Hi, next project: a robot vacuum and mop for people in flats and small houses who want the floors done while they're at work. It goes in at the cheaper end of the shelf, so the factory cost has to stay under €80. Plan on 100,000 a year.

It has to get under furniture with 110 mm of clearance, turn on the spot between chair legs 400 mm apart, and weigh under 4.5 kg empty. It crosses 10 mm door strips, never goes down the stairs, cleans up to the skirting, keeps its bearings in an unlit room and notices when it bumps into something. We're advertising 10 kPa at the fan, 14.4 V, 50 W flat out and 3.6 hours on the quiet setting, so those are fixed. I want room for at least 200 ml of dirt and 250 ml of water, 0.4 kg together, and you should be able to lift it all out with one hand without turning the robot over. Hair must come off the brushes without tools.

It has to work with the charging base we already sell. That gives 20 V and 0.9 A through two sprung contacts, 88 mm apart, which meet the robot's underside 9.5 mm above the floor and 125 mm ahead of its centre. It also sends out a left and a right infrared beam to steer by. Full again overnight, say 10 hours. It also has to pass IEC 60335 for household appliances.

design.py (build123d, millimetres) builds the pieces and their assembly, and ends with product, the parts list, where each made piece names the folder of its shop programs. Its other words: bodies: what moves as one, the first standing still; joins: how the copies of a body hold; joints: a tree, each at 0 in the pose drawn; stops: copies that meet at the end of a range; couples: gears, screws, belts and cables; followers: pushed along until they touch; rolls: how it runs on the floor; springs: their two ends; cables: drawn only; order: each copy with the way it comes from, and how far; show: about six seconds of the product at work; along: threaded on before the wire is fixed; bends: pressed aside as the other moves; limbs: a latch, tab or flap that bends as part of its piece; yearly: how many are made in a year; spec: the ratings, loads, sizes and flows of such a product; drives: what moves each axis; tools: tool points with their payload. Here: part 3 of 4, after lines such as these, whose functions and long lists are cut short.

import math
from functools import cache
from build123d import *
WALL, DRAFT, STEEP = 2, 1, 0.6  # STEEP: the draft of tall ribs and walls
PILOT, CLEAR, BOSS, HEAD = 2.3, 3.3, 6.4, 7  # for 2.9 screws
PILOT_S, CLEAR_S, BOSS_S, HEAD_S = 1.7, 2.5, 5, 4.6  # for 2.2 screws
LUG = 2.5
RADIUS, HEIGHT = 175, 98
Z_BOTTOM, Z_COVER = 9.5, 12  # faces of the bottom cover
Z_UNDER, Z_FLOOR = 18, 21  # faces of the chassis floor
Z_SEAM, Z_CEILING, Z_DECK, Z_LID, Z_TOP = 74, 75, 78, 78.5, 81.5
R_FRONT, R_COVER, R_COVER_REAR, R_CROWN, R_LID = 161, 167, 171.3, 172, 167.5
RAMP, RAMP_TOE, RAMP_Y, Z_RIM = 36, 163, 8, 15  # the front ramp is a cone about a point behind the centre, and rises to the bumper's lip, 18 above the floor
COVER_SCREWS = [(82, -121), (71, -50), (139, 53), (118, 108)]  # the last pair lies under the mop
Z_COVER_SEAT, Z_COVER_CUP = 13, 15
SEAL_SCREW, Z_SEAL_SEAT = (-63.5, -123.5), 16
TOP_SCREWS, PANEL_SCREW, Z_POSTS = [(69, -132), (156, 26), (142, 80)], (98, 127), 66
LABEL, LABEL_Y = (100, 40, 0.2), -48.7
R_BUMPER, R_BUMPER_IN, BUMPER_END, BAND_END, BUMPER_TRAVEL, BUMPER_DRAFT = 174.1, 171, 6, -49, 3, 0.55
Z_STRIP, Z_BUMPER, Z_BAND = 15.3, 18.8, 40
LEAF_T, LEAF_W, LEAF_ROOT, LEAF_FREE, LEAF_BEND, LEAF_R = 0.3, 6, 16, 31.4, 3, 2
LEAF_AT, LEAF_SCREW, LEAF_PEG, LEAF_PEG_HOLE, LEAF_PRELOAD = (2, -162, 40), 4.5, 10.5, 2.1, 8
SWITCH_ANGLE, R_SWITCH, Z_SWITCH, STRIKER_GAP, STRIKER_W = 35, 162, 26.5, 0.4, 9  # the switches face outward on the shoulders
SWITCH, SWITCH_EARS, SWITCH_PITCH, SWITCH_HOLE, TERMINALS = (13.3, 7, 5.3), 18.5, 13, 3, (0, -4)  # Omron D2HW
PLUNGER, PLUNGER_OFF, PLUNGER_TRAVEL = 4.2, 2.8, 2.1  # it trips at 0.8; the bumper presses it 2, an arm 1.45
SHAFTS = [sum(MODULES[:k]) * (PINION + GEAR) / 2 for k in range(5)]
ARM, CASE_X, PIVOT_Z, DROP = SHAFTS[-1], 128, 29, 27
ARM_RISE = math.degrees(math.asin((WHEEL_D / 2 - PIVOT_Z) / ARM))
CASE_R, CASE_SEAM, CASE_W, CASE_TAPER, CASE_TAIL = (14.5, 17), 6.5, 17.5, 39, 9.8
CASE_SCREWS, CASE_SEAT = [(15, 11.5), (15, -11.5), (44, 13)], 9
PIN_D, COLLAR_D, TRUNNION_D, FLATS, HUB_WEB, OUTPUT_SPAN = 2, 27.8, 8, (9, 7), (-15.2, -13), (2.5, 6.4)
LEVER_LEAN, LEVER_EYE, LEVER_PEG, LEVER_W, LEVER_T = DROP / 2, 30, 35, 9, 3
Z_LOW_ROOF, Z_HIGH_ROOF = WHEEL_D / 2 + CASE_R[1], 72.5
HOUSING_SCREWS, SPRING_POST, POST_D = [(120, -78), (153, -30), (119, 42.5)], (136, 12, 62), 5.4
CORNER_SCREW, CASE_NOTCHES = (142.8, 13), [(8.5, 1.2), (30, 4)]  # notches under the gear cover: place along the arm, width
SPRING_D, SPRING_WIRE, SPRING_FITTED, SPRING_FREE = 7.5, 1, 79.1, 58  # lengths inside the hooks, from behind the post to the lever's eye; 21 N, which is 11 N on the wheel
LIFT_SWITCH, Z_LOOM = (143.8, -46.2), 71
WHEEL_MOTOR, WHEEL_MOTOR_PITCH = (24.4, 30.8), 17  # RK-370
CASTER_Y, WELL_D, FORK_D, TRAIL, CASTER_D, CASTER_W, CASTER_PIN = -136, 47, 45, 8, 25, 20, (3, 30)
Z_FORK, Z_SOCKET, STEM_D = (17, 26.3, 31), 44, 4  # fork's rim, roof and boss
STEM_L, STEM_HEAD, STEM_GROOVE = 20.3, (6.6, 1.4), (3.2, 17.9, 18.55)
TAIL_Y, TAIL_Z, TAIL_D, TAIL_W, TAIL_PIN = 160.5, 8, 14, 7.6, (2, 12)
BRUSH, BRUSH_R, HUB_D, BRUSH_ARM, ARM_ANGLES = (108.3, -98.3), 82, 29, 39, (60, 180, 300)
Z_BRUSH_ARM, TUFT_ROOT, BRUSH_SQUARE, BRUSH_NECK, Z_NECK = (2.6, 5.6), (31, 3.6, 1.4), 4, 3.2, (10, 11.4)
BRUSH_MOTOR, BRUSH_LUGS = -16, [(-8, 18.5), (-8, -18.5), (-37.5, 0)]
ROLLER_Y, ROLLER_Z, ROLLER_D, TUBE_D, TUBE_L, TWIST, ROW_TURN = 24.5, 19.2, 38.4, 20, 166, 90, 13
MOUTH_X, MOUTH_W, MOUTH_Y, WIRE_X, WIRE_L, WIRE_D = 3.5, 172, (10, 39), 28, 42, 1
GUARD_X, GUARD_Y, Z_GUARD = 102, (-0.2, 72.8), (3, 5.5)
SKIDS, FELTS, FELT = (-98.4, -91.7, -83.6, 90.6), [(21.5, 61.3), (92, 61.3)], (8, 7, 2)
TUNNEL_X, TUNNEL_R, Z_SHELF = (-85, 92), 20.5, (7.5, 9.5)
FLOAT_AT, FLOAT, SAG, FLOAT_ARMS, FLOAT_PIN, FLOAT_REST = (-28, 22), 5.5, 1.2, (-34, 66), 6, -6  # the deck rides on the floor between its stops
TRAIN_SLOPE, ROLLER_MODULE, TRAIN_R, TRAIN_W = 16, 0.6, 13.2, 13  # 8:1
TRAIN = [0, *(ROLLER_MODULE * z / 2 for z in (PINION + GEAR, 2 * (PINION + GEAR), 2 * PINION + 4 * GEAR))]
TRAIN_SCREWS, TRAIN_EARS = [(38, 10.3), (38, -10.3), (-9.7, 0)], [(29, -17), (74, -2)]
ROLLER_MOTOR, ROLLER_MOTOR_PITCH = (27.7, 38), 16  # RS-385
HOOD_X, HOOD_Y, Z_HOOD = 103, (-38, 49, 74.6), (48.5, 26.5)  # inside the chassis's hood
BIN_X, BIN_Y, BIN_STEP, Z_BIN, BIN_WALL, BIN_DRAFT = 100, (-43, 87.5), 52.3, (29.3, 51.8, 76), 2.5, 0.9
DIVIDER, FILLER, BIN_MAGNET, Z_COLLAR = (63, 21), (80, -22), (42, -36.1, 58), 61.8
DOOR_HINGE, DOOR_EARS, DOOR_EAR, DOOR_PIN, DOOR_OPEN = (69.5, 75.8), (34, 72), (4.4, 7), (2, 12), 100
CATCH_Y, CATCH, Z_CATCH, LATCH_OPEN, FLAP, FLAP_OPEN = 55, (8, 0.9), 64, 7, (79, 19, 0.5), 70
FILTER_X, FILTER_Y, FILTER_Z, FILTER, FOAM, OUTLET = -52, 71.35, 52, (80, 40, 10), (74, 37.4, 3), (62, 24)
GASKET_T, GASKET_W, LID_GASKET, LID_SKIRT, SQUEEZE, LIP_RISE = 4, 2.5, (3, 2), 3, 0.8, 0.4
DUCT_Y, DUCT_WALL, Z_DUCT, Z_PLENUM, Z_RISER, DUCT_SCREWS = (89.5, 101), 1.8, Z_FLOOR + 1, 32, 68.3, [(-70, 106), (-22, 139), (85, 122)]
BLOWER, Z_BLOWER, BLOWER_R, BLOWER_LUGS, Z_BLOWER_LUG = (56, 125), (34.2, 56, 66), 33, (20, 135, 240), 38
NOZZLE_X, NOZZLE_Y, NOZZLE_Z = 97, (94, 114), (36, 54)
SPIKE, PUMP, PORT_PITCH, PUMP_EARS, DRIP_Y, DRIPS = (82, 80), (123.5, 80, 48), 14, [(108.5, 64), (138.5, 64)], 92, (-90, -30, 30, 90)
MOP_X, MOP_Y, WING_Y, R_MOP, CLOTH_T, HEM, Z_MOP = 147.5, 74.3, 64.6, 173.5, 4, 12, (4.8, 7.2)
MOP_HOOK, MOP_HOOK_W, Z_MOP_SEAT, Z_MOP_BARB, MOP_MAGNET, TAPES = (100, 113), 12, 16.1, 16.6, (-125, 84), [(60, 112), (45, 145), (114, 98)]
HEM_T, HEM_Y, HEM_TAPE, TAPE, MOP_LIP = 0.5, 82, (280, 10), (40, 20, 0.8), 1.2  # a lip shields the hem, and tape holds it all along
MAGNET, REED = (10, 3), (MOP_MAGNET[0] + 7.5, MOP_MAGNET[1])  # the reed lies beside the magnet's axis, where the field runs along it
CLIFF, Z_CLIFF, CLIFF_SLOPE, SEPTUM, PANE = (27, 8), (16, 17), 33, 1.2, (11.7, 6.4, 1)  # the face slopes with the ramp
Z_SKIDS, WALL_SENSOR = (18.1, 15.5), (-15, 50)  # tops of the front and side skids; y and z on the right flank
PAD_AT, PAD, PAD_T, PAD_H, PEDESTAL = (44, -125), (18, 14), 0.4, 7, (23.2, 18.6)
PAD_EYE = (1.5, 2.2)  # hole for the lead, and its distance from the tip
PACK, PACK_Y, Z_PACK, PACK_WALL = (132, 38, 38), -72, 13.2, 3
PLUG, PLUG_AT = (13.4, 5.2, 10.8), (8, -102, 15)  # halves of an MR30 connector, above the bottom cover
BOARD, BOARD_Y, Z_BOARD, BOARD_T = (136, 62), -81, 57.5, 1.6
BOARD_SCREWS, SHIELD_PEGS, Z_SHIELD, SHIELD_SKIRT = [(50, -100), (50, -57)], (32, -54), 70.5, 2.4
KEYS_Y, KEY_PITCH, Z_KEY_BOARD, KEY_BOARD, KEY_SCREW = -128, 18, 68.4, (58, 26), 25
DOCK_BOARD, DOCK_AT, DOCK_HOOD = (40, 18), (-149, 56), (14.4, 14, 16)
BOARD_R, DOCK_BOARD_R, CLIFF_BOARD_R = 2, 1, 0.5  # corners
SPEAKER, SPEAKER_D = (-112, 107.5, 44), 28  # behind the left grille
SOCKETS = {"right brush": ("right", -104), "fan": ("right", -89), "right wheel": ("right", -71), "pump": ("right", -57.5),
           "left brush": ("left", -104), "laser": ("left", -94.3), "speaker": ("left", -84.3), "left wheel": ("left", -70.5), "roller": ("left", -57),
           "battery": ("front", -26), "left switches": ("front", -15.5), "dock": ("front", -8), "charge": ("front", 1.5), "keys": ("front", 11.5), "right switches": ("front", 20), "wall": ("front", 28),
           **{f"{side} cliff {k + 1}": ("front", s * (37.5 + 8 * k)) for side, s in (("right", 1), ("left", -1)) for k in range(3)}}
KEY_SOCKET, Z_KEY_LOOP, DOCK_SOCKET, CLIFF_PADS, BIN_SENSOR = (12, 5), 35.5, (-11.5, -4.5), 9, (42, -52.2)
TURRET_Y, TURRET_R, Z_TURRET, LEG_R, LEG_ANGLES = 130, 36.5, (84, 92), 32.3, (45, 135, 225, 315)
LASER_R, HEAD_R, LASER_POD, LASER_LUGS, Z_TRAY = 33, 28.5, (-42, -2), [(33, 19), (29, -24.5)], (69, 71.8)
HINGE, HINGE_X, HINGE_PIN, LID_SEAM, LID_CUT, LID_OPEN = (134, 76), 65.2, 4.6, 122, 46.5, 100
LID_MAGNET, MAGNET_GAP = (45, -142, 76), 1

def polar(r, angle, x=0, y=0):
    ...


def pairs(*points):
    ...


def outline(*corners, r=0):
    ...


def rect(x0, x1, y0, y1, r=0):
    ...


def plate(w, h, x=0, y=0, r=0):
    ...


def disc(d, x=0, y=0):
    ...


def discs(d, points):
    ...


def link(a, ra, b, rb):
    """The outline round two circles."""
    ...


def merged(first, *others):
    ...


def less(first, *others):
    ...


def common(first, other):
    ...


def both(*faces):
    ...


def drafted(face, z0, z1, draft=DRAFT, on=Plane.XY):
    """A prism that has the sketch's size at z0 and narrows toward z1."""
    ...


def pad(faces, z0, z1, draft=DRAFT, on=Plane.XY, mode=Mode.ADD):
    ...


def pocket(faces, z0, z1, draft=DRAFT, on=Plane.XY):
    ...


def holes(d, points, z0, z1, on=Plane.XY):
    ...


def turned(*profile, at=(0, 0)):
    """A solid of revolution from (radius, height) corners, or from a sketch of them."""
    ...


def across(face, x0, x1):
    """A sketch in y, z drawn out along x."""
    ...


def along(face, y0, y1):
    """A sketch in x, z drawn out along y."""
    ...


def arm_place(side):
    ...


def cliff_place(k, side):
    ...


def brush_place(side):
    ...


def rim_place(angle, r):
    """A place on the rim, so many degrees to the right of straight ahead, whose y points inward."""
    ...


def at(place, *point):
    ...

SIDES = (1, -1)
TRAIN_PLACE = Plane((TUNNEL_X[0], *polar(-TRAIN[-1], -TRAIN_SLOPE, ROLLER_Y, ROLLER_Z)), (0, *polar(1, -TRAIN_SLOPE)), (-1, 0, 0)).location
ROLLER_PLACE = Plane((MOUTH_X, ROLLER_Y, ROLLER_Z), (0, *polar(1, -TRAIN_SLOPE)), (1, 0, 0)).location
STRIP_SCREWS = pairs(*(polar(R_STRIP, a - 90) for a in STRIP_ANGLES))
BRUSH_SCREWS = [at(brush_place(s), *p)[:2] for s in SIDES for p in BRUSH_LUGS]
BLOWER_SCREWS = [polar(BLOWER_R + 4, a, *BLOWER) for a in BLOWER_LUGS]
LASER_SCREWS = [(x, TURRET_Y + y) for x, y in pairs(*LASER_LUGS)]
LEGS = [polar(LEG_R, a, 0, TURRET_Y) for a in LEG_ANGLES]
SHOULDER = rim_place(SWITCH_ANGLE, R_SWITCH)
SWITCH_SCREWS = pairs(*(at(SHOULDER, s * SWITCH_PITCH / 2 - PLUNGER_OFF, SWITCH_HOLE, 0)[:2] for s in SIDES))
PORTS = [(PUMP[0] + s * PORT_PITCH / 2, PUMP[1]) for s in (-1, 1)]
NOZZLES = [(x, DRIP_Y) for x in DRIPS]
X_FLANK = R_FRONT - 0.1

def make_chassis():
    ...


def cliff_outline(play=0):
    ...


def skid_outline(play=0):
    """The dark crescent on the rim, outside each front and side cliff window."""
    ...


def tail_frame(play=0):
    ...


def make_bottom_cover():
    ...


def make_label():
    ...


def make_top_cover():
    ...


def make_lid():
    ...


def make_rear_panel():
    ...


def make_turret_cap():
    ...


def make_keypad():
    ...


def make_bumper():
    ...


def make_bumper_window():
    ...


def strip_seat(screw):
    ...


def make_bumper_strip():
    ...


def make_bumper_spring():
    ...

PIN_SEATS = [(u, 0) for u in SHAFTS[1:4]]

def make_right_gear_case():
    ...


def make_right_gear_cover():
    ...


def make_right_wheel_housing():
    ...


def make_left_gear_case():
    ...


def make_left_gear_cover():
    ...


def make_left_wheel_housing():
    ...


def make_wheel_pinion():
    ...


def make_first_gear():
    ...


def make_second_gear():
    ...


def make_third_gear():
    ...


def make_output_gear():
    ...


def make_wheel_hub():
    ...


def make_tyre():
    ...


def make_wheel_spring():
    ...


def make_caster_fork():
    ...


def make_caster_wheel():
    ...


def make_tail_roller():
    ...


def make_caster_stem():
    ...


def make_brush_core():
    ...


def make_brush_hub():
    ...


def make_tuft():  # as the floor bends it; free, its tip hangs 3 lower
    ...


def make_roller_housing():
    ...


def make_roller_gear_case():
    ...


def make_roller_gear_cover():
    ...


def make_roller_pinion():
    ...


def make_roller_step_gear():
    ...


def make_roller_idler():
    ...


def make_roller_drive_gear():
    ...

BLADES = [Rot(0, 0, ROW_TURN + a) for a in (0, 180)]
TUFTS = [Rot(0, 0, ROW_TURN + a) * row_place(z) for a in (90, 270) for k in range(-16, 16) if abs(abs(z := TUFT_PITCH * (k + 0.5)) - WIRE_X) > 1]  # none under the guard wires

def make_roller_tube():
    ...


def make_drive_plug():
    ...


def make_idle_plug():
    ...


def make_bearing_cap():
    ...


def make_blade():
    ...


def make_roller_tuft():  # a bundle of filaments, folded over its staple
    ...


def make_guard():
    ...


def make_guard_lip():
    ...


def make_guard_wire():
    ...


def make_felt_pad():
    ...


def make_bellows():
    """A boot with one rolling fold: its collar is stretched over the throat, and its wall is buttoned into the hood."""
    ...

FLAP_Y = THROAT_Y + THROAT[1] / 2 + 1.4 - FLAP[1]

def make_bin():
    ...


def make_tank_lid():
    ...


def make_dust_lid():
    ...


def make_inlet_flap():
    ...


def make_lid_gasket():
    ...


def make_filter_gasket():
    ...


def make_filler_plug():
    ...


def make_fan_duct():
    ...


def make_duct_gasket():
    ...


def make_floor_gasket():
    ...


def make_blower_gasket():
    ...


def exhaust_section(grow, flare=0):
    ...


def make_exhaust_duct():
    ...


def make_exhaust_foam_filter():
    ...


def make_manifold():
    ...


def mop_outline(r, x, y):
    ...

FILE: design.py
def make_mop_plate():
    (z0, z1), (hx, hy), barb = Z_MOP, MOP_HOOK, Z_MOP_BARB
    hook = outline((hx - 0.75, z1), (hx + 0.6, z1), (hx + 0.7, Z_MOP_SEAT - 0.03), (hx + 1.35, barb), (hx + 0.65, barb + 1.25), (hx - 0.6, barb + 1.25))  # ramped both ways: the plate pulls off by hand
    with BuildPart() as mop:
        pad(merged(mop_outline(R_MOP, MOP_X, MOP_Y), *both(rect(HOOD_X + 0.5, MOP_X, WING_Y, MOP_Y + 1))), z0, z1, 0)
        # rim and ribs that bear on the bottom cover
        pad(less(mop_outline(R_COVER - 0.3, MOP_X - 4, MOP_Y + 0.2), mop_outline(R_COVER - 1.9, MOP_X - 5.6, MOP_Y + 1.8)), z1, Z_BOTTOM)
        pad([plate(1.4, math.sqrt((R_COVER - 1) ** 2 - x * x) - MOP_Y - 1, x, (math.sqrt((R_COVER - 1) ** 2 - x * x) + MOP_Y + 1) / 2) for x in (-60, -15, 15, 60)], z1, Z_BOTTOM - 0.3)
        pad(disc(MAGNET[0] + 3, *MOP_MAGNET), z1, Z_BOTTOM - 0.1)
        holes(MAGNET[0] + 0.15, [MOP_MAGNET], z1 - 1, Z_BOTTOM)
        add(across(outline((MOP_Y, z0), (MOP_Y + 0.9, z0 - MOP_LIP), (MOP_Y + 1.5, z0 - MOP_LIP), (MOP_Y + 1.5, z0)), 1.5 - MOP_X, MOP_X - 1.5))
        pocket(plate(HEM_TAPE[0] + 1, HEM_TAPE[1] + 1, 0, HEM_Y), z0, z0 + HEM_T, 0)
        holes(7, NOZZLES, z0, z1)
        pocket(both(plate(2, MOP_HOOK_W, hx + 1.6, hy)), z1, z0, -STEEP)
        add([along(f, 0, 200) & drafted(plate(300, MOP_HOOK_W, 0, hy), z1, Z_UNDER, STEEP) for f in both(hook)])
        pocket(tail_frame(0.3), z0, Z_BOTTOM, 0)
    return mop.part


def cloth_outline():
    cloth = less(mop_outline(R_MOP - 0.7, MOP_X + 0.5, MOP_Y + 7.5), rect(-9.5, 9.5, 149.5, 200))
    return cloth.fillet_2d(4, cloth.vertices())


def make_mop_cloth():
    with BuildPart() as cloth:
        pad(cloth_outline(), 0, CLOTH_T, 0)
    return cloth.part


def make_mop_hem():
    with BuildPart() as hem:
        pad(plate(2 * MOP_X - 3, HEM, r=1), 0, HEM_T, 0)
    return hem.part


# ================================================================ sensors, supply and boards
CLIFF_FACE = Location((0, 0, Z_BOTTOM + CLIFF[1] / 2 * math.tan(math.radians(CLIFF_SLOPE))), (-CLIFF_SLOPE, 0, 0))
PANES = [CLIFF_FACE * Pos(s * (SEPTUM + PANE[0] + 0.1) / 2, -PANE[2] / 2 * math.tan(math.radians(CLIFF_SLOPE))) for s in SIDES]


def make_cliff_holder():
    """Opaque: emitter and receiver have a cell and a pane each, and the wall between them runs from the board to the outside."""
    w, h = CLIFF
    under_face = lambda lift: CLIFF_FACE * drafted(plate(2 * w, 4 * h), lift, -2 * h, 0)
    with BuildPart() as holder:
        add(drafted(cliff_outline(), Z_UNDER, Z_BOTTOM - 1, STEEP) - under_face(0))
        add(drafted(plate(SEPTUM - 0.1, h - 3), Z_CLIFF[0], Z_BOTTOM) - under_face(-0.3))
        # seats of the panes and the board, cells, and ways out for the lead
        add([drafted(f, Z_BOTTOM, Z_UNDER, 0) & under_face(PANE[2]) for f in both(rect(SEPTUM / 2, SEPTUM / 2 + PANE[0] + 0.1, 1 - h / 2, h / 2 - 1))], mode=Mode.SUBTRACT)
        pocket(both(rect(SEPTUM / 2 + 0.4, w / 2 - 2, 1.5 - h / 2, h / 2 - 1.5)), Z_CLIFF[0], Z_BOTTOM, STEEP)
        pocket(plate(w - 2, h - 2, r=0.5), Z_UNDER, Z_CLIFF[0], 0)
        pocket(both(plate(4, 3, CLIFF_PADS, h / 2)), Z_UNDER, Z_CLIFF[1], 0)
    return holder.part


def make_cliff_window():
    with BuildPart() as window:
        pad(plate(*PANE[:2], r=0.5), 0, PANE[2], 0)
    return window.part


def make_skid():
    tip, rise = -8.6, math.tan(math.radians(RAMP))
    with BuildPart() as skid:  # its underside slopes as the ramp does
        add(drafted(skid_outline(), 0, -6, STEEP) & across(outline((tip, 0), (tip, -0.6), (0, -0.6 + tip * rise), (0, 0)), -20, 20))
    return skid.part


def make_dock_hood():
    """A wall between the two receivers and a bar in front of it: each sees its own side only, and both see straight ahead."""
    wide, reach, high = DOCK_HOOD
    with BuildPart() as hood:
        for s in SIDES:
            pad(rect(-high / 2, high / 2, 0, reach), 0, s * 0.8, 0)
            pad(rect(-high / 2, high / 2, 0, 1.4), 0, s * 3, 0)
            pad(rect(-high / 2, high / 2, reach - 1.6, reach), 0, s * wide / 2)
    return hood.part


def bare_board(size, screws=(), pegs=(), t=BOARD_T, r=BOARD_R):
    with BuildPart() as board:
        pad(plate(*size, r=r), 0, t, 0)
        for d, points in ((2.7, screws), (3, pegs)):
            if points:
                holes(d, points, 0, t)
    return board.part


BOARD_HOLES = [(x, y - BOARD_Y) for x, y in pairs(*BOARD_SCREWS)]
CLIFF_BOARD = (CLIFF[0] - 2.2, CLIFF[1] - 2.2)


def make_main_board():
    return bare_board(BOARD, BOARD_HOLES, [(SOCKETS["battery"][1], -25.7)])  # the battery socket has a peg


def make_key_board():
    return bare_board(KEY_BOARD, pairs((KEY_SCREW, 0)))


def make_dock_board():
    return bare_board(DOCK_BOARD, r=DOCK_BOARD_R)


def make_cliff_board():
    return bare_board(CLIFF_BOARD, t=Z_CLIFF[1] - Z_CLIFF[0], r=CLIFF_BOARD_R)


def make_shield():
    z0, cups = Z_BOARD + BOARD_T, pairs(BOARD_SCREWS[0])
    with BuildPart() as shield:
        pad(plate(BOARD[0] - 2, BOARD[1] - 2, 0, BOARD_Y, 5), Z_SHIELD - SHIELD_SKIRT, Z_SHIELD)
        pocket(plate(BOARD[0] - 4.8, BOARD[1] - 4.8, 0, BOARD_Y, 3.6), Z_SHIELD - SHIELD_SKIRT, Z_SHIELD - 1.4)
        pad(discs(7.4, cups) + discs(3, pairs(SHIELD_PEGS)), Z_SHIELD - 1, z0)
        pocket(discs(5, cups), Z_SHIELD, z0 + 1.2)
        holes(CLEAR_S, cups, z0, Z_SHIELD)
    return shield.part


def make_charging_pad():
    w, h = PAD
    outer, inner = rect(-w / 2, w / 2, 0, PAD_H + 3, 2 * PAD_T), rect(PAD_T - w / 2, w / 2 - PAD_T, PAD_T, PAD_H + 2, PAD_T)
    with BuildPart() as contact:
        add(along(common(less(outer, inner), rect(-w, w, -1, PAD_H)), -h / 2, h / 2))
        holes(PAD_EYE[0], [(0, PAD_H - PAD_EYE[1])], -w, w, Plane.YZ)
    return contact.part


def make_battery_pad():
    with BuildPart() as foam:
        pad(plate(PACK[0] - 20, PACK[1] - 10, r=3), 0, 1.7, 0)
    return foam.part


# ================================================================ bought parts
def tapping_screw(d, length):
    head, high = {2.9: (5.5, 2.4), 2.2: (4.2, 1.8)}[d]
    with BuildPart() as screw:
        add(turned((0, -length), (0.1 * d, -length), (d / 2, 0.8 * d - length), (d / 2, 0), (head / 2, 0), (head / 2, 0.58 * high), (0.33 * head, high), (0, high)))
        pocket([plate(0.55 * head, 0.6), plate(0.6, 0.55 * head)], high, 0.45 * high, 0)
    return screw.part


def machine_screw(d, length):
    head, high = {3: (5.6, 2.4), 2.5: (5, 2.1)}[d]
    with BuildPart() as screw:
        add(turned((0, -length), (0.38 * d, -length), (d / 2, 0.12 * d - length), (d / 2, 0), (head / 2, 0), (head / 2, 0.45 * high), (0.29 * head, high), (0, high)))
        pocket([plate(0.5 * head, 0.6), plate(0.6, 0.5 * head)], high, 0.45 * high, 0)
    return screw.part


def dowel(d, length):
    with BuildPart() as pin:
        add(turned((0, 0), (0.4 * d, 0), (d / 2, 0.1 * d), (d / 2, length - 0.1 * d), (0.4 * d, length), (0, length)))
    return pin.part


def ring(bore, d, width):
    with BuildPart() as part:
        pad(less(disc(d), disc(bore)) if bore else disc(d), 0, width, 0)
    return part.part


def e_clip():
    with BuildPart() as clip:
        pad(less(disc(7), disc(3.2), outline((0, 1.3), (1, 1.3), (4, 2), (4, -2), (1, -1.3), (0, -1.3))), 0, 0.6, 0)
    return clip.part


def motor_can(size, boss, shaft, pitch, thread, encoder):
    d, length = size
    with BuildPart() as can:
        add(turned((shaft / 2 + 0.02, boss[1]), (boss[0] / 2, boss[1]), (boss[0] / 2, 0), (d / 2 - 0.6, 0), (d / 2, -0.6), (d / 2, -length), (4, -length), (4, -length - 1.5), (shaft / 2 + 0.02, -length - 1.5)))
        holes(thread, [(0, s * pitch / 2) for s in SIDES], 0, -3.5)
        pad([plate(0.5, 2.5, s * (d / 2 - 3.5), 0) for s in SIDES], -length, -length - 3, 0)
        if encoder:
            pad(less(disc(d - 1), disc(shaft + 1)), -length - 1.5, -length - 3.1, 0)
            pad(plate(3.5, 10, -8, 0), -length - 3.1, -length - 7, 0)  # socket
    return can.part


def motor_rotor(size, shaft, reach, encoder):
    with BuildPart() as rotor:
        pad(disc(shaft), reach, -size[1] - (6 if encoder else 2), 0)
        if encoder:
            pad(disc(11), -size[1] - 3.5, -size[1] - 6.5, 0)
    return rotor.part


def make_brush_gearmotor():
    with BuildPart() as unit:
        pad(link((0, 0), 11.2, (BRUSH_MOTOR, 0), 16.8), Z_FLOOR, Z_FLOOR + 12.5)
        pad([link(p, 3.5, (BRUSH_MOTOR + 4, 0), 4.5) for p in BRUSH_LUGS], Z_FLOOR, Z_FLOOR + LUG, 0)
        pad(disc(12.6), Z_FLOOR, Z_UNDER - 0.5, 0)
        pad(disc(32, BRUSH_MOTOR, 0), Z_FLOOR + 12.5, Z_FLOOR + 30, 0)
        pad([disc(7, BRUSH_MOTOR, 0), plate(4.5, 6, BRUSH_MOTOR - 8, 0)], Z_FLOOR + 30, Z_FLOOR + 32, 0)  # bearing boss and socket
        holes(CLEAR, BRUSH_LUGS, Z_FLOOR, Z_FLOOR + LUG)
        holes(6.1, [(0, 0)], Z_UNDER - 1, Z_FLOOR + 8)
    return unit.part


def make_brush_shaft():
    with BuildPart() as shaft:
        pad(disc(6), 16, Z_FLOOR + 7.9, 0)
        pad(plate(BRUSH_SQUARE, BRUSH_SQUARE, r=0.4), 16, Z_NECK[1], 0)
        pad(plate(BRUSH_NECK, BRUSH_NECK), *Z_NECK, 0)
        pad(plate(BRUSH_SQUARE, BRUSH_SQUARE), Z_NECK[0], 8.5, 15)
    return shaft.part


def make_blower():
    z0, z1, z2 = Z_BLOWER
    lugs = [(x - BLOWER[0], y - BLOWER[1]) for x, y in BLOWER_SCREWS]
    nozzle = lambda grow: Pos(-BLOWER[0], -BLOWER[1]) * across(exhaust_section(grow), BLOWER[0] + 5, NOZZLE_X)
    with BuildPart() as blower:
        add(turned((0, z0), (BLOWER_R - 3, z0), (BLOWER_R, z0 + 3), (BLOWER_R, z1 - 3), (BLOWER_R - 3, z1), (20, z1), (19, z2 - 2), (6, z2 - 2), (5, z2), (0, z2)))
        add(nozzle(0))
        pad([link(p, 3.5, (0.8 * p[0], 0.8 * p[1]), 5) for p in lugs], Z_BLOWER_LUG, Z_BLOWER_LUG + LUG, 0)
        pad(rect(10, 24, -16, -5), z1 + 2, z2 - 2.2, 0)  # socket
        add([turned((0, z0), (14, z0), (14, z0 + 2), (BLOWER_R - 3.5, z0 + 2), (BLOWER_R - 2, z0 + 4), (BLOWER_R - 2, z1 - 4), (BLOWER_R - 3.5, z1 - 2), (0, z1 - 2)), nozzle(-1.5)], mode=Mode.SUBTRACT)
        holes(CLEAR, lugs, Z_BLOWER_LUG, Z_BLOWER_LUG + LUG)
        holes(3.05, [(0, 0)], z0, z2 - 3)
    return blower.part


def make_impeller():
    z0, z1, z2 = Z_BLOWER
    with BuildPart() as impeller:
        add(turned((0, z1 - 9), (3, z1 - 9), (8, z1 - 4.5), (25, z1 - 4), (25, z1 - 2.6), (1.5, z1 - 2.6), (1.5, z2 - 3.1), (0, z2 - 3.1)))
        pad([Rot(0, 0, 40 * k) * outline((11, 0), (18, 4.5), (22, 11), (21.2, 11.5), (17.3, 5.2), (10.6, 0.8)) for k in range(9)], z1 - 3.5, z0 + 3, 0)
    return impeller.part


def make_laser_base():
    with BuildPart() as base:
        pad(merged(disc(2 * LASER_R), disc(24, *LASER_POD)), Z_TRAY[0] - 3, Z_CEILING, 0)
        pad([link(p, 3.5, (0.7 * p[0], 0.7 * p[1]), 5) for p in pairs(*LASER_LUGS)], Z_TRAY[1], Z_TRAY[1] + WALL, 0)
        pad(disc(23, *LASER_POD), Z_TRAY[0] - 3, Z_TRAY[0] - 20, 0)  # spin motor
        pad(plate(6, 12, -14, 14), Z_TRAY[0] - 3, Z_TRAY[0] - 8, 0)  # socket
        holes(CLEAR, pairs(*LASER_LUGS), Z_TRAY[1], Z_CEILING)
        holes(30.1, [(0, 0)], Z_TRAY[0], Z_CEILING)
    return base.part


def make_laser_head():
    with BuildPart() as head:
        add(turned((0, Z_TRAY[0] + 0.1), (15, Z_TRAY[0] + 0.1), (15, Z_CEILING + 0.3), (HEAD_R, Z_CEILING + 0.3), (HEAD_R, HEIGHT - 5), (HEAD_R - 1.5, HEIGHT - 3.5), (0, HEIGHT - 3.5)))
        holes(7, pairs((10, sum(Z_TURRET) / 2)), 22, 30, Plane.XZ)  # laser and lens
    return head.part

def make_pump():
    half = PORT_PITCH / 2
    hose = Wire([Edge.make_line((-half, 0, -20), (-half, 0, 0)), Edge.make_three_point_arc((-half, 0, 0), (0, 0, half), (half, 0, 0)), Edge.make_line((half, 0, 0), (half, 0, -20))])
    ears = [(x - PUMP[0], y - PUMP[1]) for x, y in PUMP_EARS]
    with BuildPart() as pump:
        add([along(disc(26), -6, 6), along(disc(22), -12, -6), along(disc(20), -32, -12)])
        pad(link(ears[0], 3.5, ears[1], 3.5), -LUG / 2, LUG / 2, 0)
        pad(discs(4.1, pairs((half, 0))), -8, -18, 0)
        pad(plate(6, 6, 0, -27), 8, 14, 0)  # socket
        holes(CLEAR, ears, -LUG, LUG)
        add([Solid.sweep(Pos(-half, 0, -20) * disc(2), hose), along(disc(9.1), -4, 6)], mode=Mode.SUBTRACT)
    return pump.part


def make_pump_rotor():
    with BuildPart() as rotor:
        add(along(disc(9), -3.9, 6))
        add([along(disc(2.4, *polar(2.6, a)), 6, 7) for a in (90, 210, 330)])
    return rotor.part


def make_switch(ears):
    w, deep, t = SWITCH
    with BuildPart() as switch:
        pad(plate(SWITCH_EARS if ears else w, deep, 0, deep / 2), 0, t, 0)
        add([along(disc(3.4, -PLUNGER_OFF, t / 2), -2, 0), *(along(plate(1.6, 0.5, x, t / 2), deep, deep + 3) for x in TERMINALS)])
        if ears:
            holes(CLEAR, pairs((SWITCH_PITCH / 2, SWITCH_HOLE)), 0, t)
        add(along(disc(1.9, -PLUNGER_OFF, t / 2), -2, PLUNGER_TRAVEL), mode=Mode.SUBTRACT)
    return switch.part


def make_plunger():
    with BuildPart() as plunger:
        add(along(disc(1.8, -PLUNGER_OFF, SWITCH[2] / 2), -PLUNGER, 0))
    return plunger.part


def make_battery():
    with BuildPart() as pack:
        add(across(plate(*PACK[1:], 0, PACK[2] / 2, 9), -PACK[0] / 2, PACK[0] / 2))
    return pack.part


def make_connector():
    with BuildPart() as half:
        pad(plate(*PLUG[:2], r=1.5), 0, PLUG[2], 0)
    return half.part


def make_filter():
    w, h, t = FILTER
    pleats = [(-w / 2 + 2 + k * (w - 4) / 24, 1 + k % 2 * (t - 2.6)) for k in range(25)]
    with BuildPart() as cassette:
        add(along(less(plate(w, h), plate(w - 5, h - 5)), 0, t))
        pad(both(plate(10, 9, w / 2 - 9, -3.5, 1)), h / 2, h / 2 - 1.2, 0)  # pull tabs
        pad(outline(*pleats, *((x, y + 0.7) for x, y in pleats[::-1])), 2 - h / 2, h / 2 - 2, 0)
    return cassette.part


def make_foam_filter():
    with BuildPart() as foam:
        pad(plate(*FOAM[:2], r=1), 0, FOAM[2], 0)
    return foam.part


def make_tank_valve():  # as the spike holds it open; off the spike its slit shuts
    with BuildPart() as valve:
        add(turned((2.2, -0.7), (5, -0.7), (5, 0), (4.1, 0), (4.1, BIN_WALL), (4.7, BIN_WALL), (4.6, 3.2), (3, 5), (1, 5), (1, 4), (2.2, 2.2)))
    return valve.part


def make_speaker():
    with BuildPart() as speaker:
        add(turned((0, 0), (SPEAKER_D / 2, 0), (SPEAKER_D / 2, 5), (SPEAKER_D / 2 - 1.5, 5), (4, 3), (0, 4)))
    return speaker.part


def block(w, h, t):
    with BuildPart() as part:
        pad(plate(w, h), 0, t, 0)
    return part.part


# ================================================================ assembly
def up(x, y, z):
    """The place of a piece that is fitted from below."""
    return Location((x, y, z), (180, 0, 0))


def facing(x, y, z, way, x_dir=(1, 0, 0)):
    return Plane((x, y, z), x_dir, way).location


def leaning(y, z, draft):
    """A place on the filter's axis that leans back with the bin's rear wall."""
    return Location((FILTER_X, y, z), (-draft, 0, 0))


def lever_point(side, radius):
    return at(arm_place(side), *(k * v for k, v in zip((1, side), polar(radius, 90 + LEVER_LEAN - ARM_RISE))), CASE_SEAM + LEVER_T / 2)


FRONT, BACK, ABOVE, BELOW = (0, -1, 0), (0, 1, 0), (0, 0, 1), (0, 0, -1)
ARMS = [arm_place(s) for s in SIDES]
AXLES = [a * Pos(ARM, 0, 0) for a in ARMS]
BRUSHES = [brush_place(s) for s in SIDES]
SWITCHES = [SHOULDER * Location((-PLUNGER_OFF, 0, Z_SWITCH + SWITCH[2]), (0, 180, 0)), rim_place(-SWITCH_ANGLE, R_SWITCH) * Pos(PLUNGER_OFF, 0, Z_SWITCH),
            *(Location((s * LIFT_SWITCH[0] - SWITCH[2] / 2, LIFT_SWITCH[1], Z_LOW_ROOF + WALL + SWITCH[0] / 2), (0, 90, 0)) for s in SIDES)]
LEAVES = [facing(s * LEAF_AT[0], *LEAF_AT[1:], FRONT, (s, 0, 0)) for s in SIDES]
SPRING_ENDS = [[(s * SPRING_POST[0], SPRING_POST[1] + POST_D / 2 - k * SPRING_FITTED, lever_point(s, LEVER_EYE)[2]) for k in (0, 1)] for s in SIDES]
CLIFF_PLACES = [cliff_place(k, s) for k in range(3) for s in SIDES]
WALL_PLACE = Location((X_FLANK, WALL_SENSOR[0], Z_FLOOR), (0, -STEEP, 0)) * facing(Z_UNDER, 0, WALL_SENSOR[1] - Z_FLOOR, (-1, 0, 0), BACK)
SENSORS = [*CLIFF_PLACES, WALL_PLACE]
CAP_PLACE = facing(TUNNEL_X[1] + 0.3, ROLLER_Y, ROLLER_Z, (1, 0, 0), BACK)
DRIVE_PLACE = TRAIN_PLACE * Pos(TRAIN[-1], 0, 0)
FILTER_PLACE = leaning(FILTER_Y, Z_BIN[0] + BIN_WALL + 0.2, BIN_DRAFT) * Pos(0, 0, FILTER[1] / 2)
Z_BOARD_TOP = Z_BOARD + BOARD_T

if __name__ == "__main__":
    screw, long_screw, short_screw = tapping_screw(2.9, 9.5), tapping_screw(2.9, 13), tapping_screw(2.9, 6.5)
    small_screw, small_long_screw, case_screw = tapping_screw(2.2, 6.5), tapping_screw(2.2, 9.5), tapping_screw(2.2, 8)
    m3_screw, m25_screw, lock_washer = machine_screw(3, 5), machine_screw(2.5, 5), ring(3.2, 6, 0.4)
    gear_pin, train_pin, door_pin, connector = dowel(PIN_D, 15.8), dowel(PIN_D, 13.8), dowel(*DOOR_PIN), make_connector()
    magnet, lid_magnet = ring(0, *MAGNET), ring(0, 6, 3)
    wheel_motor, wheel_rotor = motor_can(WHEEL_MOTOR, (6.4, 1.7), 2, WHEEL_MOTOR_PITCH, 3, True), motor_rotor(WHEEL_MOTOR, 2, 7, True)
    wheel_outer, wheel_inner, washer = ring(13.4, 19, 5), ring(10, 12.9, 5), ring(3.2, 7, 0.5)
    wheel_pinion, first_gear, second_gear, third_gear, output_gear = make_wheel_pinion(), make_first_gear(), make_second_gear(), make_third_gear(), make_output_gear()
    wheel_hub, tyre, wheel_spring, leaf = make_wheel_hub(), make_tyre(), make_wheel_spring(), make_bumper_spring()
    gearmotor, brush_shaft, brush_core, brush_hub, tuft = make_brush_gearmotor(), make_brush_shaft(), make_brush_core(), make_brush_hub(), make_tuft()
    blade, roller_tuft, guard_wire, felt = make_blade(), make_roller_tuft(), make_guard_wire(), make_felt_pad()
    holder, window, skid, cliff_board = make_cliff_holder(), make_cliff_window(), make_skid(), make_cliff_board()
    bump_switch, lift_switch, plunger = make_switch(True), make_switch(False), make_plunger()
    contact, hose, tape = make_charging_pad(), ring(3.5, 6, 14), block(*TAPE)
    assembly = Compound(children=[
        Pos() * make_chassis(),  # Chassis-1
        Pos() * make_bottom_cover(),  # Bottom cover-1
        Pos(0, LABEL_Y, Z_BOTTOM - LABEL[2]) * make_label(),  # Label-1
        *[up(*p, Z_COVER_SEAT) * screw for p in pairs(*COVER_SCREWS)],  # Cover screw
        up(*SEAL_SCREW, Z_SEAL_SEAT) * case_screw,  # Seal screw-1
        Pos() * make_top_cover(),  # Top cover-1
        *[Pos(*p, Z_POSTS + WALL) * screw for p in pairs(*TOP_SCREWS)],  # Top screw
        Pos() * make_lid(),  # Lid-1
        *[Pos(*p, LID_MAGNET[2] - drop) * lid_magnet for drop in (0, 3 + MAGNET_GAP) for p in pairs(LID_MAGNET[:2])],  # Lid magnet
        Pos() * make_rear_panel(),  # Rear panel-1
        *[up(*p, Z_POSTS - WALL) * long_screw for p in pairs(PANEL_SCREW)],  # Panel screw
        Pos(0, TURRET_Y) * make_turret_cap(),  # Turret cap-1
        *[up(*p, Z_TURRET[0] - WALL) * small_long_screw for p in LEGS],  # Turret screw
        Pos(0, TURRET_Y) * make_laser_base(),  # Laser base-1
        Pos(0, TURRET_Y) * make_laser_head(),  # Laser head-1
        *[Pos(*p, Z_TRAY[1] + WALL) * screw for p in LASER_SCREWS],  # Laser screw
        Pos(0, KEYS_Y) * make_keypad(),  # Keypad-1
        Pos(0, KEYS_Y, Z_KEY_BOARD) * make_key_board(),  # Key board-1
        *[up(*p, Z_KEY_BOARD) * small_screw for p in pairs((KEY_SCREW, KEYS_Y))],  # Key screw

        Pos() * make_bumper(),  # Bumper-1
        Pos() * make_bumper_window(),  # Bumper window-1
        Pos() * make_bumper_strip(),  # Bumper strip-1
        *[up(*p, strip_seat(p)) * small_long_screw for p in STRIP_SCREWS],  # Strip screw
        *[p * leaf for p in LEAVES],  # Bumper spring
        *[p * Pos(LEAF_SCREW, 0, LEAF_T) * small_screw for p in LEAVES],  # Spring screw
        *[p * bump_switch for p in SWITCHES[:2]],  # Bump switch
        *[p * plunger for p in SWITCHES[:2]],  # Bump plunger
        *[Pos(*p, Z_SWITCH + SWITCH[2]) * long_screw for p in SWITCH_SCREWS],  # Switch screw

        Pos() * make_right_wheel_housing(),  # Right wheel housing-1
        Pos() * make_left_wheel_housing(),  # Left wheel housing-1
        *[Pos(s * x, y, Z_FLOOR + LUG) * screw for s in SIDES for x, y in HOUSING_SCREWS],  # Housing screw
        *[up(*p, Z_UNDER) * screw for p in pairs(CORNER_SCREW)],  # Corner screw
        ARMS[0] * make_right_gear_case(),  # Right gear case-1
        ARMS[1] * make_left_gear_case(),  # Left gear case-1
        ARMS[0] * make_right_gear_cover(),  # Right gear cover-1
        ARMS[1] * make_left_gear_cover(),  # Left gear cover-1
        *[a * Pos(u, s * v, CASE_SEAT) * case_screw for a, s in zip(ARMS, SIDES) for u, v in CASE_SCREWS],  # Case screw
        *[a * wheel_motor for a in ARMS],  # Wheel motor
        *[a * wheel_rotor for a in ARMS],  # Wheel rotor
        *[a * Pos(0, s * WHEEL_MOTOR_PITCH / 2, WALL) * m3_screw for a in ARMS for s in SIDES],  # Wheel motor screw
        *[a * Pos(*p, 0.75) * gear_pin for a in ARMS for p in PIN_SEATS],  # Gear pin
        *[a * wheel_pinion for a in ARMS],  # Wheel pinion
        *[a * Pos(SHAFTS[1], 0) * first_gear for a in ARMS],  # First gear
        *[a * Pos(SHAFTS[2], 0) * second_gear for a in ARMS],  # Second gear
        *[a * Pos(SHAFTS[3], 0) * third_gear for a in ARMS],  # Third gear
        *[a * output_gear for a in AXLES],  # Output gear
        *[a * Pos(0, 0, -5) * wheel_outer for a in AXLES],  # Wheel bearing outer
        *[a * Pos(0, 0, -5) * wheel_inner for a in AXLES],  # Wheel bearing inner
        *[a * wheel_hub for a in AXLES],  # Wheel hub
        *[a * tyre for a in AXLES],  # Tyre
        *[a * up(0, 0, HUB_WEB[0]) * lock_washer for a in AXLES],  # Lock washer
        *[a * up(0, 0, HUB_WEB[0] - 0.4) * screw for a in AXLES],  # Wheel screw
        *[p * lift_switch for p in SWITCHES[2:]],  # Lift switch
        *[p * plunger for p in SWITCHES[2:]],  # Lift plunger
        *[facing(*ends[0], FRONT) * wheel_spring for ends in SPRING_ENDS],  # Wheel spring
        *[Pos(*p, SPRING_POST[2]) * washer for p in pairs(SPRING_POST[:2])],  # Anchor washer
        *[Pos(*p, SPRING_POST[2] + 0.5) * short_screw for p in pairs(SPRING_POST[:2])],  # Anchor screw

        Pos(0, CASTER_Y) * make_caster_fork(),  # Caster fork-1
        Pos(0, CASTER_Y, Z_FORK[1]) * make_caster_stem(),  # Caster stem-1
        Pos(0, CASTER_Y, Z_FORK[1] + STEM_GROOVE[1] + 0.02) * e_clip(),  # Caster clip-1
        facing(0, CASTER_Y + TRAIL, CASTER_D / 2, (1, 0, 0), BACK) * make_caster_wheel(),  # Caster wheel-1
        facing(-CASTER_PIN[1] / 2, CASTER_Y + TRAIL, CASTER_D / 2, (1, 0, 0), BACK) * dowel(*CASTER_PIN),  # Caster pin-1

        *[b * gearmotor for b in BRUSHES],  # Brush gearmotor
        *[Pos(*p, Z_FLOOR + LUG) * screw for p in BRUSH_SCREWS],  # Gearmotor screw
        *[b * brush_shaft for b in BRUSHES],  # Brush shaft
        *[b * brush_core for b in BRUSHES],  # Brush core
        *[b * brush_hub for b in BRUSHES],  # Brush hub
        *[b * Rot(0, 0, a) * tuft for b in BRUSHES for a in ARM_ANGLES],  # Tuft

        Pos() * make_roller_housing(),  # Roller housing-1
        TRAIN_PLACE * make_roller_gear_case(),  # Roller gear case-1
        TRAIN_PLACE * make_roller_gear_cover(),  # Roller gear cover-1
        *[TRAIN_PLACE * Pos(*p, TRAIN_W + WALL) * small_long_screw for p in TRAIN_SCREWS],  # Train cover screw
        *[TRAIN_PLACE * Pos(*p, WALL) * small_long_screw for p in TRAIN_EARS],  # Train screw
        TRAIN_PLACE * motor_can(ROLLER_MOTOR, (10, 2.4), 2.3, ROLLER_MOTOR_PITCH, 2.5, False),  # Roller motor-1
        TRAIN_PLACE * motor_rotor(ROLLER_MOTOR, 2.3, 8, False),  # Roller rotor-1
        *[TRAIN_PLACE * Pos(0, s * ROLLER_MOTOR_PITCH / 2, WALL) * m25_screw for s in SIDES],  # Roller motor screw
        *[TRAIN_PLACE * Pos(u, 0, 1) * train_pin for u in TRAIN[1:3]],  # Train pin
        TRAIN_PLACE * make_roller_pinion(),  # Roller pinion-1
        TRAIN_PLACE * Pos(TRAIN[1], 0) * make_roller_step_gear(),  # Roller step gear-1
        TRAIN_PLACE * Pos(TRAIN[2], 0) * make_roller_idler(),  # Roller idler-1
        DRIVE_PLACE * make_roller_drive_gear(),  # Roller drive gear-1
        DRIVE_PLACE * ring(15.4, 21, 5),  # Drive bearing outer-1
        DRIVE_PLACE * ring(12, 14.9, 5),  # Drive bearing inner-1
        ROLLER_PLACE * make_roller_tube(),  # Roller tube-1
        ROLLER_PLACE * up(0, 0, -TUBE_L / 2) * make_drive_plug(),  # Drive plug-1
        ROLLER_PLACE * Pos(0, 0, TUBE_L / 2) * make_idle_plug(),  # Idle plug-1
        ROLLER_PLACE * Pos(0, 0, TUBE_L / 2 - 7) * dowel(3, 16),  # Roller pin-1
        *[ROLLER_PLACE * p * blade for p in BLADES],  # Blade
        *[ROLLER_PLACE * p * roller_tuft for p in TUFTS],  # Roller tuft
        CAP_PLACE * make_bearing_cap(),  # Bearing cap-1
        CAP_PLACE * ring(4.7, 7, 3),  # Idle bearing outer-1
        CAP_PLACE * ring(3, 4.3, 3),  # Idle bearing inner-1
        Pos() * make_guard(),  # Guard-1
        Pos(MOUTH_X, MOUTH_Y[1], Z_GUARD[0]) * make_guard_lip(),  # Guard lip-1
        *[facing(MOUTH_X + s * WIRE_X, ROLLER_Y, Z_GUARD[1] - 0.52, BACK) * guard_wire for s in SIDES],  # Guard wire
        *[Pos(*p, Z_GUARD[0] - FELT[2]) * felt for p in pairs(*FELTS)],  # Felt pad
        Pos() * make_bellows(),  # Bellows-1

        Pos() * make_bin(),  # Bin-1
        Pos() * make_tank_lid(),  # Tank lid-1
        Pos() * make_dust_lid(),  # Dust lid-1
        *[facing(DOOR_HINGE[0], y - DOOR_PIN[1] / 2, DOOR_HINGE[1], BACK) * door_pin for y in DOOR_EARS],  # Dust lid pin
        Pos(0, 0, Z_BIN[2] - LID_SKIRT) * make_lid_gasket(),  # Lid gasket-1
        Pos(0, FLAP_Y, Z_COLLAR) * make_inlet_flap(),  # Inlet flap-1
        Pos(*FILLER, Z_BIN[2]) * make_filler_plug(),  # Filler plug-1
        Pos(*SPIKE, Z_BIN[0]) * make_tank_valve(),  # Tank valve-1
        FILTER_PLACE * make_filter(),  # Filter-1
        FILTER_PLACE * facing(0, FILTER[2], 0, BACK) * make_filter_gasket(),  # Filter gasket-1
        facing(FILTER_X, FILTER_Y, Z_BIN[0] + BIN_WALL + FOAM[1] / 2, FRONT) * make_foam_filter(),  # Foam filter-1
        Pos(*BIN_MAGNET) * magnet,  # Magnet-1
        Pos() * make_fan_duct(),  # Fan duct-1
        *[Pos(*p, Z_DUCT + LUG) * screw for p in DUCT_SCREWS],  # Duct screw
        Pos(0, 0, Z_FLOOR) * make_floor_gasket(),  # Floor gasket-1
        leaning(DUCT_Y[0], Z_DUCT, DRAFT) * facing(0, 0, FILTER_Z - Z_DUCT, FRONT) * make_duct_gasket(),  # Duct gasket-1
        Pos(*BLOWER, Z_PLENUM) * make_blower_gasket(),  # Blower gasket-1
        Pos(*BLOWER) * make_blower(),  # Blower-1
        Pos(*BLOWER) * make_impeller(),  # Impeller-1
        *[Pos(*p, Z_BLOWER_LUG + LUG) * screw for p in BLOWER_SCREWS],  # Blower screw
        Pos() * make_exhaust_duct(),  # Exhaust duct-1
        facing(NOZZLE_X + 13, 0, 0, (1, 0, 0), BACK) * make_exhaust_foam_filter(),  # Exhaust foam filter-1
        Pos() * make_manifold(),  # Manifold-1
        Pos(*PUMP) * make_pump(),  # Pump-1
        Pos(*PUMP) * make_pump_rotor(),  # Pump rotor-1
        *[Pos(*p, PUMP[2] + LUG / 2) * screw for p in PUMP_EARS],  # Pump screw
        *[Pos(*p, Z_FLOOR + 0.5) * hose for p in PORTS],  # Hose

        Pos() * make_mop_plate(),  # Mop plate-1
        Pos() * make_mop_cloth(),  # Mop cloth-1
        Pos(0, HEM_Y, CLOTH_T) * make_mop_hem(),  # Mop hem-1
        Pos(0, HEM_Y, CLOTH_T + HEM_T) * block(*HEM_TAPE, TAPE[2]),  # Hem tape-1
        *[Pos(*p, CLOTH_T) * tape for p in pairs(*TAPES)],  # Hook tape
        Pos(*MOP_MAGNET, Z_MOP[1] - 1) * magnet,  # Magnet-2
        facing(0, TAIL_Y, TAIL_Z, (1, 0, 0), BACK) * make_tail_roller(),  # Tail roller-1
        facing(-TAIL_PIN[1] / 2, TAIL_Y, TAIL_Z, (1, 0, 0), BACK) * dowel(*TAIL_PIN),  # Tail pin-1

        Pos(0, PACK_Y, Z_PACK) * make_battery(),  # Battery-1
        Pos(0, PACK_Y, Z_COVER) * make_battery_pad(),  # Battery pad-1
        facing(*PLUG_AT, (1, 0, 0), BACK) * connector,  # Battery plug-1
        facing(*PLUG_AT, (-1, 0, 0), BACK) * connector,  # Battery socket-1
        *[Pos(*p, Z_BOTTOM) * contact for p in pairs(PAD_AT)],  # Charging pad
        Pos(0, BOARD_Y, Z_BOARD) * make_main_board(),  # Main board-1
        *[Pos(*p, Z_BOARD_TOP) * small_screw for p in pairs(BOARD_SCREWS[1])],  # Board screw
        Pos() * make_shield(),  # Shield-1
        *[Pos(*p, Z_BOARD_TOP + 1.2) * small_long_screw for p in pairs(BOARD_SCREWS[0])],  # Shield screw
        facing(0, DOCK_AT[0] + BOARD_T, DOCK_AT[1], FRONT) * make_dock_board(),  # Dock board-1
        facing(0, *DOCK_AT, (1, 0, 0), ABOVE) * make_dock_hood(),  # Dock hood-1
        *[p * holder for p in SENSORS],  # Cliff holder
        *[p * pane * window for p in SENSORS for pane in PANES],  # Cliff window
        *[p * Pos(0, 0, Z_SKIDS[k // 2]) * skid for k, p in enumerate(CLIFF_PLACES[:4])],  # Skid
        *[p * Location((0, 0, Z_CLIFF[1]), (0, 180, 0)) * cliff_board for p in SENSORS],  # Cliff board
        Location((*SPEAKER[:2], Z_FLOOR), (0, STEEP, 0)) * facing(0, 0, SPEAKER[2] - Z_FLOOR, (-1, 0, 0), BACK) * make_speaker(),  # Speaker-1
        Pos(*REED, Z_FLOOR) * block(14, 3.5, 3.5),  # Reed switch-1
    ])


# ================================================================ product
def made(name, material, finish, **more):
    return {name: {"folder": name.lower().replace(" ", "_"), "material": material, "finish": finish, **more}}


def bought(name, what, **more):
    return {name: {"bought": what, **more}}


def unit(fixed, moving, what, grams, finishes=("zinc steel", "steel"), **more):
    return bought(fixed, what, grams=grams[0], finish=finishes[0], **more) | bought(moving, what, grams=grams[1], finish=finishes[1])


def face_threads(d, pitch, apart):
    return [{"male": False, "d": d, "pitch": pitch, "from": [0, s * apart / 2, 0], "to": [0, s * apart / 2, -3.5]} for s in SIDES]


def copies(name, first, last=None):
    return [f"{name}-{k}" for k in (range(first, last + 1) if last else range(1, first + 1))]


def put(what, way=None, travel=30, **more):
    return {"put": [what] if isinstance(what, str) else what, **({"from": way, "travel": travel} if way else {}), **more}


def group(name, way, travel, *steps, **more):
    return [{"group": name, "steps": [s for step in steps for s in (step if isinstance(step, list) else [step])]}, put("@" + name, way, travel, **more)]


def heading(place, direction):
    return tuple(Vector(at(place, *direction)) - place.position)


def hinge(name, on, moves, point, axis=(1, 0, 0), **more):
    return {"name": name, "type": "hinge", "on": on, "moves": moves, "at": point, "axis": axis, **more}


WHITE, BLACK, NATURAL, DARK = "white plastic", "#151515 plastic", "#efeadc plastic", "#1c1a1e plastic"
LEFT, RIGHT = (-1, 0, 0), (1, 0, 0)
NAMES = ("right", "left")
STAGES = ("Output gear", "Third gear", "Second gear", "First gear", "Wheel pinion")

pieces = {}
for name in ("Chassis", "Bottom cover", "Top cover", "Manifold"):
    pieces |= made(name, "ABS V0", WHITE)  # chassis and covers enclose the lithium pack; the manifold is welded to the chassis
for name in ("Lid", "Rear panel", "Turret cap", "Bumper", "Bumper strip", "Mop plate"):
    pieces |= made(name, "ABS", WHITE)
for name in ("Right gear case", "Left gear case", "Right gear cover", "Left gear cover", "Right wheel housing", "Left wheel housing", "Roller gear case"):
    pieces |= made(name, "PA6-GF30", BLACK)
for name in ("Wheel hub", "Roller housing", "Roller tube", "Drive plug", "Idle plug", "Bearing cap", "Fan duct", "Skid", "Cliff holder", "Dock hood"):
    pieces |= made(name, "ABS", BLACK)
for name in ("Wheel pinion", "Second gear", "Output gear", "Roller pinion", "Roller idler"):
    pieces |= made(name, "acetal (POM)", WHITE)
for name in ("First gear", "Third gear", "Roller step gear", "Roller drive gear"):
    pieces |= made(name, "PA6", NATURAL)
for name in ("Bin", "Tank lid", "Dust lid"):
    pieces |= made(name, "PC", "clear")
for name in ("Bumper window", "Cliff window"):
    pieces |= made(name, "PC", DARK)  # dyed black, clear to infrared
for name in ("Main board", "Key board", "Dock board", "Cliff board"):
    pieces |= made(name, "FR4", "green plastic")
for name in ("Duct gasket", "Floor gasket", "Blower gasket", "Lid gasket", "Filter gasket", "Exhaust foam filter", "Foam filter", "Battery pad"):
    pieces |= made(name, "foam", "dark grey foam")  # closed cells in the gaskets, open cells in the filters
for name in ("Caster fork", "Caster wheel", "Tail roller", "Roller gear cover"):
    pieces |= made(name, "acetal (POM)", BLACK)
for name in ("Cover screw", "Top screw", "Laser screw", "Housing screw", "Wheel screw", "Gearmotor screw", "Duct screw", "Blower screw", "Pump screw"):
    pieces |= bought(name, "TAPPING 2.9x9.5")
for name in ("Turret screw", "Strip screw", "Train cover screw", "Train screw", "Shield screw"):
    pieces |= bought(name, "TAPPING 2.2x9.5")
for name in ("Key screw", "Spring screw", "Board screw"):
    pieces |= bought(name, "TAPPING 2.2x6.5")
for name, size in (("Wheel bearing", 6800), ("Drive bearing", 6801), ("Idle bearing", 683)):
    pieces |= bought(name + " outer", f"BEARING {size}") | bought(name + " inner", f"BEARING {size}")
pieces |= {
    **made("Guard", "ABS", "#262626 plastic"), **made("Label", "PET", "black plastic"), **made("Shield", "PP", "clear"), **made("Brush core", "PP", BLACK),
    **made("Tyre", "TPE", "#242424 rubber"), **made("Brush hub", "TPE", "black rubber"), **made("Blade", "rubber", "black rubber"), **made("Guard lip", "rubber", "black rubber"),
    **made("Bellows", "silicone", "dark grey rubber"), **made("Exhaust duct", "rubber", "black rubber"), **made("Inlet flap", "rubber", "black rubber"),
    **made("Keypad", "silicone", "light grey rubber"), **made("Filler plug", "silicone", "blue rubber"),
    **made("Mop cloth", "fabric", "#999999 fabric"), **made("Mop hem", "fabric", "#808080 fabric"), **made("Felt pad", "felt", "grey felt"),
    **made("Bumper spring", "stainless spring steel 301", "stainless steel", flexible=True), **made("Wheel spring", "spring steel", "steel"),
    **made("Charging pad", "brass C260", "nickel"), **made("Caster stem", "cold-heading steel C10C", "zinc steel"),
    **made("Guard wire", "stainless steel 304", "stainless steel"),
    **bought("Corner screw", "TAPPING 2.9x9.5", finish="blackened steel"), **bought("Dust lid pin", "ISO2338 2x12", finish="stainless steel"),
    **bought("Panel screw", "TAPPING 2.9x13"), **bought("Anchor screw", "TAPPING 2.9x6.5"), **bought("Anchor washer", "ISO7089 M3"),
    **bought("Lock washer", "serrated lock washer DIN 6798 A 3.2", finish="zinc steel", material="spring steel", grams=0.06),
    **bought("Switch screw", "TAPPING 2.9x13"), **bought("Case screw", "TAPPING 2.2x8"), **bought("Seal screw", "TAPPING 2.2x8", finish="blackened steel"),
    **bought("Wheel motor screw", "ISO7045 M3x5"), **bought("Roller motor screw", "ISO7045 M2.5x5"),  # both with a locking patch
    **bought("Gear pin", "hardened stainless needle roller 2 x 15.8", finish="stainless steel", material="stainless steel 420", grams=0.39),
    **bought("Train pin", "hardened stainless needle roller 2 x 13.8", finish="stainless steel", material="stainless steel 420", grams=0.34),
    **bought("Roller pin", "half-length grooved pin ISO 8745 3 x 16", finish="steel", material="stainless steel 304", grams=0.9),
    **bought("Caster pin", "ISO2338 3x30"), **bought("Tail pin", "ISO2338 2x12"), **bought("Caster clip", "DIN6799 3.2"), **bought("Magnet", "MAGNET 10x3"), **bought("Lid magnet", "MAGNET 6x3"),
    **unit("Wheel motor", "Wheel rotor", "DC motor RK-370 14.4 V 5 W, 6000 rpm, with knurled shaft and magnetic encoder", (56, 2), threads=face_threads(3, 0.5, WHEEL_MOTOR_PITCH)),
    **unit("Roller motor", "Roller rotor", "DC motor RS-385 14.4 V 12 W, 11000 rpm, with knurled shaft", (86, 1.3), threads=face_threads(2.5, 0.45, ROLLER_MOTOR_PITCH)),
    **unit("Brush gearmotor", "Brush shaft", "DC gear motor 500 size 14.4 V 1.5 W, 50:1, 150 rpm", (62, 3), ("light grey plastic", WHITE)),
    **unit("Blower", "Impeller", "brushless fan motor 14.4 V 35 W in its scroll, 10 kPa, with driver and speed output", (185, 20), (BLACK, "grey plastic")),
    **unit("Laser base", "Laser head", "laser distance scanner 5 V 2 W, 360 degrees, with spin motor", (120, 60), (BLACK, BLACK)),
    **unit("Pump", "Pump rotor", "peristaltic pump 5 V 1 W with gear motor", (48, 3), ("light grey plastic", WHITE)),
    **unit("Bump switch", "Bump plunger", "sealed long-stroke microswitch D2HW-C201 12 V 2 A", (1, 0.05), (BLACK, "red plastic")),
    **unit("Lift switch", "Lift plunger", "sealed long-stroke microswitch D2HW-A201 12 V 2 A", (0.7, 0.05), (BLACK, "red plastic")),
    **unit("Battery socket", "Battery plug", "connector MR30, 3 poles, 15 A", (1, 1), ("yellow plastic", "yellow plastic")),
    **bought("Battery", "lithium-ion pack 14.4 V 5200 mAh, 4S2P 18650, with protection board and thermistor", finish="blue plastic", grams=400),
    **bought("Speaker", "speaker 28 mm 8 ohm 1 W", finish=BLACK, grams=8), **bought("Reed switch", "reed switch 30 V 0.1 A, moulded", finish=BLACK, grams=1),
    **bought("Filter", "pleated HEPA filter 80 x 40 x 10, with pull tabs", finish="white paper", material="card", grams=12),
    **bought("Tank valve", "silicone slit valve 8 mm", finish="blue rubber", material="silicone", grams=0.3),
    **bought("Hose", "silicone tube 3.5 x 6", finish="clear", material="silicone", grams=0.3),
    **bought("Hook tape", "hook and loop tape 20 mm, mated: hooks self-adhesive, loops to sew on", finish="white fabric", material="fabric", grams=0.4),
    **bought("Hem tape", "hook and loop tape 10 mm, mated: hooks self-adhesive, loops to sew on", finish="white fabric", material="fabric", grams=1.4),
    **bought("Tuft", "nylon bristle tuft", finish=BLACK, material="PA6", grams=0.4, flexible=True),
    **bought("Roller tuft", "nylon bristle tuft 3 mm, with its wire staple", finish=BLACK, material="PA6", grams=0.08, flexible=True),
}

bodies = {
    "frame": ["Chassis-1"],
    "lid": ["Lid-1", *copies("Lid magnet", 2)], "laser head": ["Laser head-1"], "impeller": ["Impeller-1"], "pump rotor": ["Pump rotor-1"], "tail roller": ["Tail roller-1"],
    "bumper": ["Bumper-1", "Bumper window-1", "Bumper strip-1", *copies("Strip screw", 8)],
    "caster fork": ["Caster fork-1", "Caster stem-1", "Caster clip-1", "Caster pin-1"], "caster wheel": ["Caster wheel-1"],
    "bin": ["Bin-1", "Tank lid-1", *copies("Dust lid pin", 2), "Inlet flap-1", "Filler plug-1", "Tank valve-1", "Filter-1", "Filter gasket-1", "Foam filter-1", "Magnet-1"],
    "dust lid": ["Dust lid-1", "Lid gasket-1"],
    "roller deck": ["Roller housing-1", "Roller gear case-1", "Roller gear cover-1", "Roller motor-1", "Drive bearing outer-1", "Bearing cap-1", "Idle bearing outer-1",
                    "Guard-1", "Guard lip-1", *copies("Guard wire", 2), *copies("Felt pad", 4), *copies("Train cover screw", 3), *copies("Train screw", 2),
                    *copies("Roller motor screw", 2), *copies("Train pin", 2)],
    "roller": ["Roller tube-1", "Drive plug-1", "Idle plug-1", "Roller pin-1", "Roller drive gear-1", "Drive bearing inner-1", "Idle bearing inner-1", *copies("Blade", 2), *copies("Roller tuft", len(TUFTS))],
    "roller idler": ["Roller idler-1"], "roller step gear": ["Roller step gear-1"], "roller rotor": ["Roller rotor-1", "Roller pinion-1"],
}

joints = [
    hinge("lid", "frame", "lid", (0, *HINGE), LEFT, range=[0, LID_OPEN], holds_by="hand"),  # shut, two pairs of magnets hold it and the bin under it; open, it leans past centre
    {"name": "bin", "type": "slide", "on": "frame", "moves": "bin", "at": (0, 20, Z_BIN[2]), "axis": ABOVE, "range": [0, 60], "comes_out": True, "holds_by": "hand", "after": {"lid": LID_OPEN}},
    hinge("dust lid", "bin", "dust lid", (DOOR_HINGE[0], CATCH_Y, DOOR_HINGE[1]), BACK, range=[0, DOOR_OPEN], holds_by="hand", after={"lid": LID_OPEN, "bin": 60, "dust latch": LATCH_OPEN}),
    # the bumper also floats 3 sideways and 4.5 at either end; a switch trips after 1.6 head on, 1.5 from the side, or 3 at one end
    {"name": "bumper", "type": "slide", "on": "frame", "moves": "bumper", "at": (0, -R_BUMPER, Z_BUMPER), "axis": BACK, "range": [0, BUMPER_TRAVEL]},
    hinge("laser", "frame", "laser head", (0, TURRET_Y, Z_CEILING), ABOVE),
    hinge("fan", "frame", "impeller", (*BLOWER, Z_BLOWER[1]), ABOVE),
    hinge("pump", "frame", "pump rotor", PUMP, BACK),
    hinge("tail roller", "frame", "tail roller", (0, TAIL_Y, TAIL_Z)),
    hinge("caster swivel", "frame", "caster fork", (0, CASTER_Y, Z_FORK[2]), ABOVE),
    hinge("caster wheel", "caster fork", "caster wheel", (0, CASTER_Y + TRAIL, CASTER_D / 2)),
    hinge("roller float", "frame", "roller deck", (0, *FLOAT_AT), range=[-SAG, FLOAT], holds_by="load", lifted=True),
    hinge("roller", "roller deck", "roller", (MOUTH_X, ROLLER_Y, ROLLER_Z)),
    *(hinge(name, "roller deck", name, at(TRAIN_PLACE, u, 0, 7)) for name, u in zip(("roller rotor", "roller step gear", "roller idler"), TRAIN)),
]
